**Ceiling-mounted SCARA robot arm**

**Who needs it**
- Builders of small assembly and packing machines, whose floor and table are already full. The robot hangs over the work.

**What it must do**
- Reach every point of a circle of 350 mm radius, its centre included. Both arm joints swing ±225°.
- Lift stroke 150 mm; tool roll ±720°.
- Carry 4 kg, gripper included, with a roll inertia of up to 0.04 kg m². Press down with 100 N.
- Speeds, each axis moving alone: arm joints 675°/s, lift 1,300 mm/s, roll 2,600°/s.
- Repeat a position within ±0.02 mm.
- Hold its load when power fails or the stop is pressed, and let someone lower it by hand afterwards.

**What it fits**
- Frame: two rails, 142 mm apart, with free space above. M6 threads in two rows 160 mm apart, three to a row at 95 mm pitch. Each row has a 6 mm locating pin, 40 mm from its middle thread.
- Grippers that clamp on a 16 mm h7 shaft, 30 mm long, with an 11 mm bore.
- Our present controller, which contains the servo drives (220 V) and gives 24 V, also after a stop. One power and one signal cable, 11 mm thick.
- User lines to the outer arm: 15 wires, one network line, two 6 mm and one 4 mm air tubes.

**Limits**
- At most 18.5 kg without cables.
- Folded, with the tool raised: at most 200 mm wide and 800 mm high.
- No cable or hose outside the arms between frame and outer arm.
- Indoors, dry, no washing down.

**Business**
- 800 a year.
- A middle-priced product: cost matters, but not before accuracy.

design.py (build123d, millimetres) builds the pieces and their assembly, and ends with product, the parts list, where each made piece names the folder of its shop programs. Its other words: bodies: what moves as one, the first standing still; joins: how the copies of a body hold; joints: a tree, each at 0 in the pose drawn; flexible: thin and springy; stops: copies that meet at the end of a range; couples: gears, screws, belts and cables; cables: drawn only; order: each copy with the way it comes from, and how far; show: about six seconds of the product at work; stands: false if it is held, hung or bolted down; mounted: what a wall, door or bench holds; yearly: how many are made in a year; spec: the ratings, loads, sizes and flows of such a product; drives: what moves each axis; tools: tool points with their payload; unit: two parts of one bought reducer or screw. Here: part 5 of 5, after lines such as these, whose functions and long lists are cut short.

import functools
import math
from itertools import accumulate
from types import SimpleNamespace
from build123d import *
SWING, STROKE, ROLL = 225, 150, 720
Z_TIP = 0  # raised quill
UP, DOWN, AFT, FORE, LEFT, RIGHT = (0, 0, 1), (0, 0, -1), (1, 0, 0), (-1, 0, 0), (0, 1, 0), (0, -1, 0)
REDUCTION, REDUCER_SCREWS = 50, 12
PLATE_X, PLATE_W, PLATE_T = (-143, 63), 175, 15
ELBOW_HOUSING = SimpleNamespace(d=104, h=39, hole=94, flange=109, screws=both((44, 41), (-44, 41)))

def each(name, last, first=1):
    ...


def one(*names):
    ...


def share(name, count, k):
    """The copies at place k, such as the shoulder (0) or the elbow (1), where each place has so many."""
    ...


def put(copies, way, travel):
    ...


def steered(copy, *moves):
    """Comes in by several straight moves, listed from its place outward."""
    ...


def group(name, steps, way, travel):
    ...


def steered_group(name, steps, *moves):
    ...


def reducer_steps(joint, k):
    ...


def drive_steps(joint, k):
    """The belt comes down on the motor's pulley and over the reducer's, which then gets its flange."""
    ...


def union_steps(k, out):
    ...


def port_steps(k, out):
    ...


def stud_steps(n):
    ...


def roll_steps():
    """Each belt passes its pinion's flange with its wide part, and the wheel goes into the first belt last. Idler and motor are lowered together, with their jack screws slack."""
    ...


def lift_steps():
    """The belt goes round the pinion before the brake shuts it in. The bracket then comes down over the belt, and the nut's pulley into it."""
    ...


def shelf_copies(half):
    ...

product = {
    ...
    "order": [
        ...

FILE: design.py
        *group("shoulder", [*reducer_steps("Shoulder", 0), *group("neck", [["Neck-1"], put("Neck dowel-1", DOWN, 15)], DOWN, 30), put(each("Shoulder flange screw", REDUCER_SCREWS), UP, 70)], DOWN, 70),
        put(each("Shoulder spline screw", REDUCER_SCREWS), UP, 40), put("Shoulder housing-1", DOWN, 100), put(share("Housing screw", 4, 0), DOWN, 50),
        *group("bracket", [["Board bracket-1"], put(each("Standoff", 4), LEFT, 15)], UP, 60), put(each("Bracket screw", 2), UP, 30), put("Battery board-1", RIGHT, 10), put(each("Board screw", 4), RIGHT, 12),
        *drive_steps("Shoulder", 0), put("Earth lug-1", UP, 50), put("Earth screw-1", UP, 50),
        put("Harness post-1", UP, 170), put(each("Post screw", 2), UP, 30), put("Power connector-1", RIGHT, 15), put(each("Connector screw", 2), RIGHT, 20),
        *group("shoulder clip", [["Post spacer-1"], put("Shoulder clip-1", LEFT, 15), put("Clip screw-1", LEFT, 25)], UP, 60), put("Post screw-3", RIGHT, 15),
        *group("first arm", [["First arm-1"], put("Lamp-1", DOWN, 25), put("Lamp nut-1", UP, 8)], DOWN, 30),
        put(each("Neck screw", 6) + each("Clip spacer", 2), DOWN, 80), put("Earth lug-2", DOWN, 60), put("Earth screw-2", DOWN, 65),
        *[steered(f"{name} lane clip-1", (-20, 0, 0), (0, -side * 22, 0), (0, 0, -50)) for name, side in (("Left", 1), ("Right", -1))], put(each("Clip screw", 3, 2), DOWN, 40),
        put("Access plate-1", DOWN, 25), put(each("Access screw", 4), DOWN, 20),
        *group("second arm", [
            ["Second arm-1"], put(each("Body dowel", 4), UP, 15), put(one("Spline nut ring", "Spline nut"), DOWN, 45), put(each("Spline ring screw", 4), DOWN, 25),
            put("Spline pulley-1", UP, 40), put(each("Spline pulley screw", 6), UP, 40), *roll_steps(), *lift_steps(),
            put("Quill-1", DOWN, 290), put("Bumper-1", DOWN, 50), put("Stop collar-1", DOWN, 45), put("Collar screw-1", FORE, 10), put("Collar screw-2", LEFT, 10), put("Bumper-2", UP, 15), put("Quill nut-1", UP, 15),
            *group("outlets", [["Outlet plate-1"], put("Brake button-1", DOWN, 20), put("Button nut-1", UP, 20), *port_steps(1, DOWN), put("Outlet post-1", UP, 30), put(each("Outlet screw", 6, 5), DOWN, 15),
                               put("Foot clip-1", UP, 15), put("Clip screw-5", RIGHT, 15), put("Earth lug-3", LEFT, 15), put("Earth screw-3", LEFT, 20)], DOWN, 70), put(each("Outlet screw", 4), DOWN, 15),
            *group("tube", [["Elbow tube-1"], put(each("Tube dowel", 2), UP, 15), put(each("Tube dowel", 4, 3), DOWN, 15), *group("foot", [["Tube foot-1"], put("Foot bush-1", UP, 15)], DOWN, 20),
                            put(each("Tube bottom screw", 6), DOWN, 30), put("Back plate-1", FORE, 10), put(each("Back screw", 2), FORE, 15)], UP, 30), put(each("Foot screw", 8), UP, 25),
            *group("cover", [["Tower cover-1"], put(each("Cover insert", 4), DOWN, 75), put(each("Cover pillar", 2), DOWN, 75)], UP, 210), put(each("Cover screw", 4), DOWN, 70),
            put("Tube flange-1", UP, 20), put(each("Tube top screw", 6), UP, 30), *group("elbow", reducer_steps("Elbow", 1), UP, 30), put(each("Elbow flange screw", REDUCER_SCREWS), UP, 60),
            put("Elbow housing-1", UP, 90)], DOWN, 130),
        put(each("Elbow spline screw", REDUCER_SCREWS), UP, 70), *[steered(copy, (0, 0, -20), (0, 1.5 * y, 0)) for copy, (_, y) in zip(share("Housing screw", 4, 1), ELBOW_HOUSING.screws)],
        *drive_steps("Elbow", 1), put(each("Guard pillar", 2), UP, 70),
        *steered_group("guard", [["Belt guard-1"], put(each("Guard stud", 2), DOWN, 15)], (0, 0, 24), (7, 0, 0), (0, 0, 60)),
        put(each("Shelf pillar", 2), UP, 40), put(each("Lead clip", 2), UP, 30), put(each("Guard nut", 2), UP, 30),
        *group("shelf", [["Plug shelf-1"], *union_steps(2, UP), *[step for copy, nut in zip(shelf_copies("socket"), each("Socket nut", 5) + ["Brake socket nut-1"]) for step in (put(copy, DOWN, 20), put(nut, UP, 15))]], UP, 80),
        # The arm is stretched, and the elbow's lines are combed straight, before their upper clip is closed
        put(each("Shelf screw", 2), UP, 25), put("Elbow clip-1", UP, 20), put("Clip screw-4", AFT, 15), put(shelf_copies("plug"), UP, 15),
        steered("Hood-1", (0, 0, 35), (7, 0, 0), (0, 0, 50)), put(each("Hood screw", 2), UP, 90), *[steered(f"Hood screw-{k}", (0, 0, 15), (0, side * 50, 0)) for k, side in ((3, 1), (4, -1))],
        put("End cap-1", FORE, 15), put(each("Cap screw", 4), FORE, 15), put("End cap-2", AFT, 15), put(each("Cap screw", 8, 5), AFT, 15),
        *group("box", [["Base box-1"], put("Box flange-1", DOWN, 10), put(each("Box screw", 4), DOWN, 15)], UP, 180), put(each("Flange screw", 6), UP, 15),
        # The lid comes with the gland panel and the controller's cables on it, and is held beside the open box while the power plug is pushed in
        *group("lid", [["Box lid-1"], *stud_steps(2),
                       *group("glands", [["Gland panel-1"], put(each("Battery stud", 2), UP, 15), *stud_steps(1), put(each("Cable gland", 2), UP, 15), put(each("Gland nut", 2), DOWN, 15),
                                         put("Battery-1", DOWN, 15), put(each("Battery nut", 2), DOWN, 20)], UP, 25), put(each("Panel screw", 4), UP, 15)], UP, 25),
        put(each("Box screw", 8, 5), UP, 15),
        *group("inlets", [["User panel-1"], *stud_steps(3), *port_steps(0, UP)], UP, 35), put(each("Panel screw", 8, 5), UP, 15),
    ],
    "show": [
        {"move": {"shoulder": -50, "elbow": -140, "roll": 90}, "seconds": 1.1},
        {"move": {"lift": -STROKE}, "seconds": 0.45},
        {"move": {"lift": -10}, "seconds": 0.45},
        {"move": {"shoulder": 180, "elbow": -270, "roll": -450}, "seconds": 1.6},
        {"move": {"lift": -130}, "seconds": 0.45},
        {"move": {"roll": 360}, "seconds": 0.6},
        {"move": {"lift": 0}, "seconds": 0.45},
        {"move": {"shoulder": 0, "elbow": 0, "roll": 0}, "seconds": 1.4},
    ],
    "stands": False,
    "mounted": ["Mounting plate-1"],
    "spec": {"grams": 18500, "size": [PLATE_W, None, 722], "loads": [{"on": "Quill-1", "newtons": 100, "way": list(UP), "at": [0, 0, Z_TIP]}]},
}
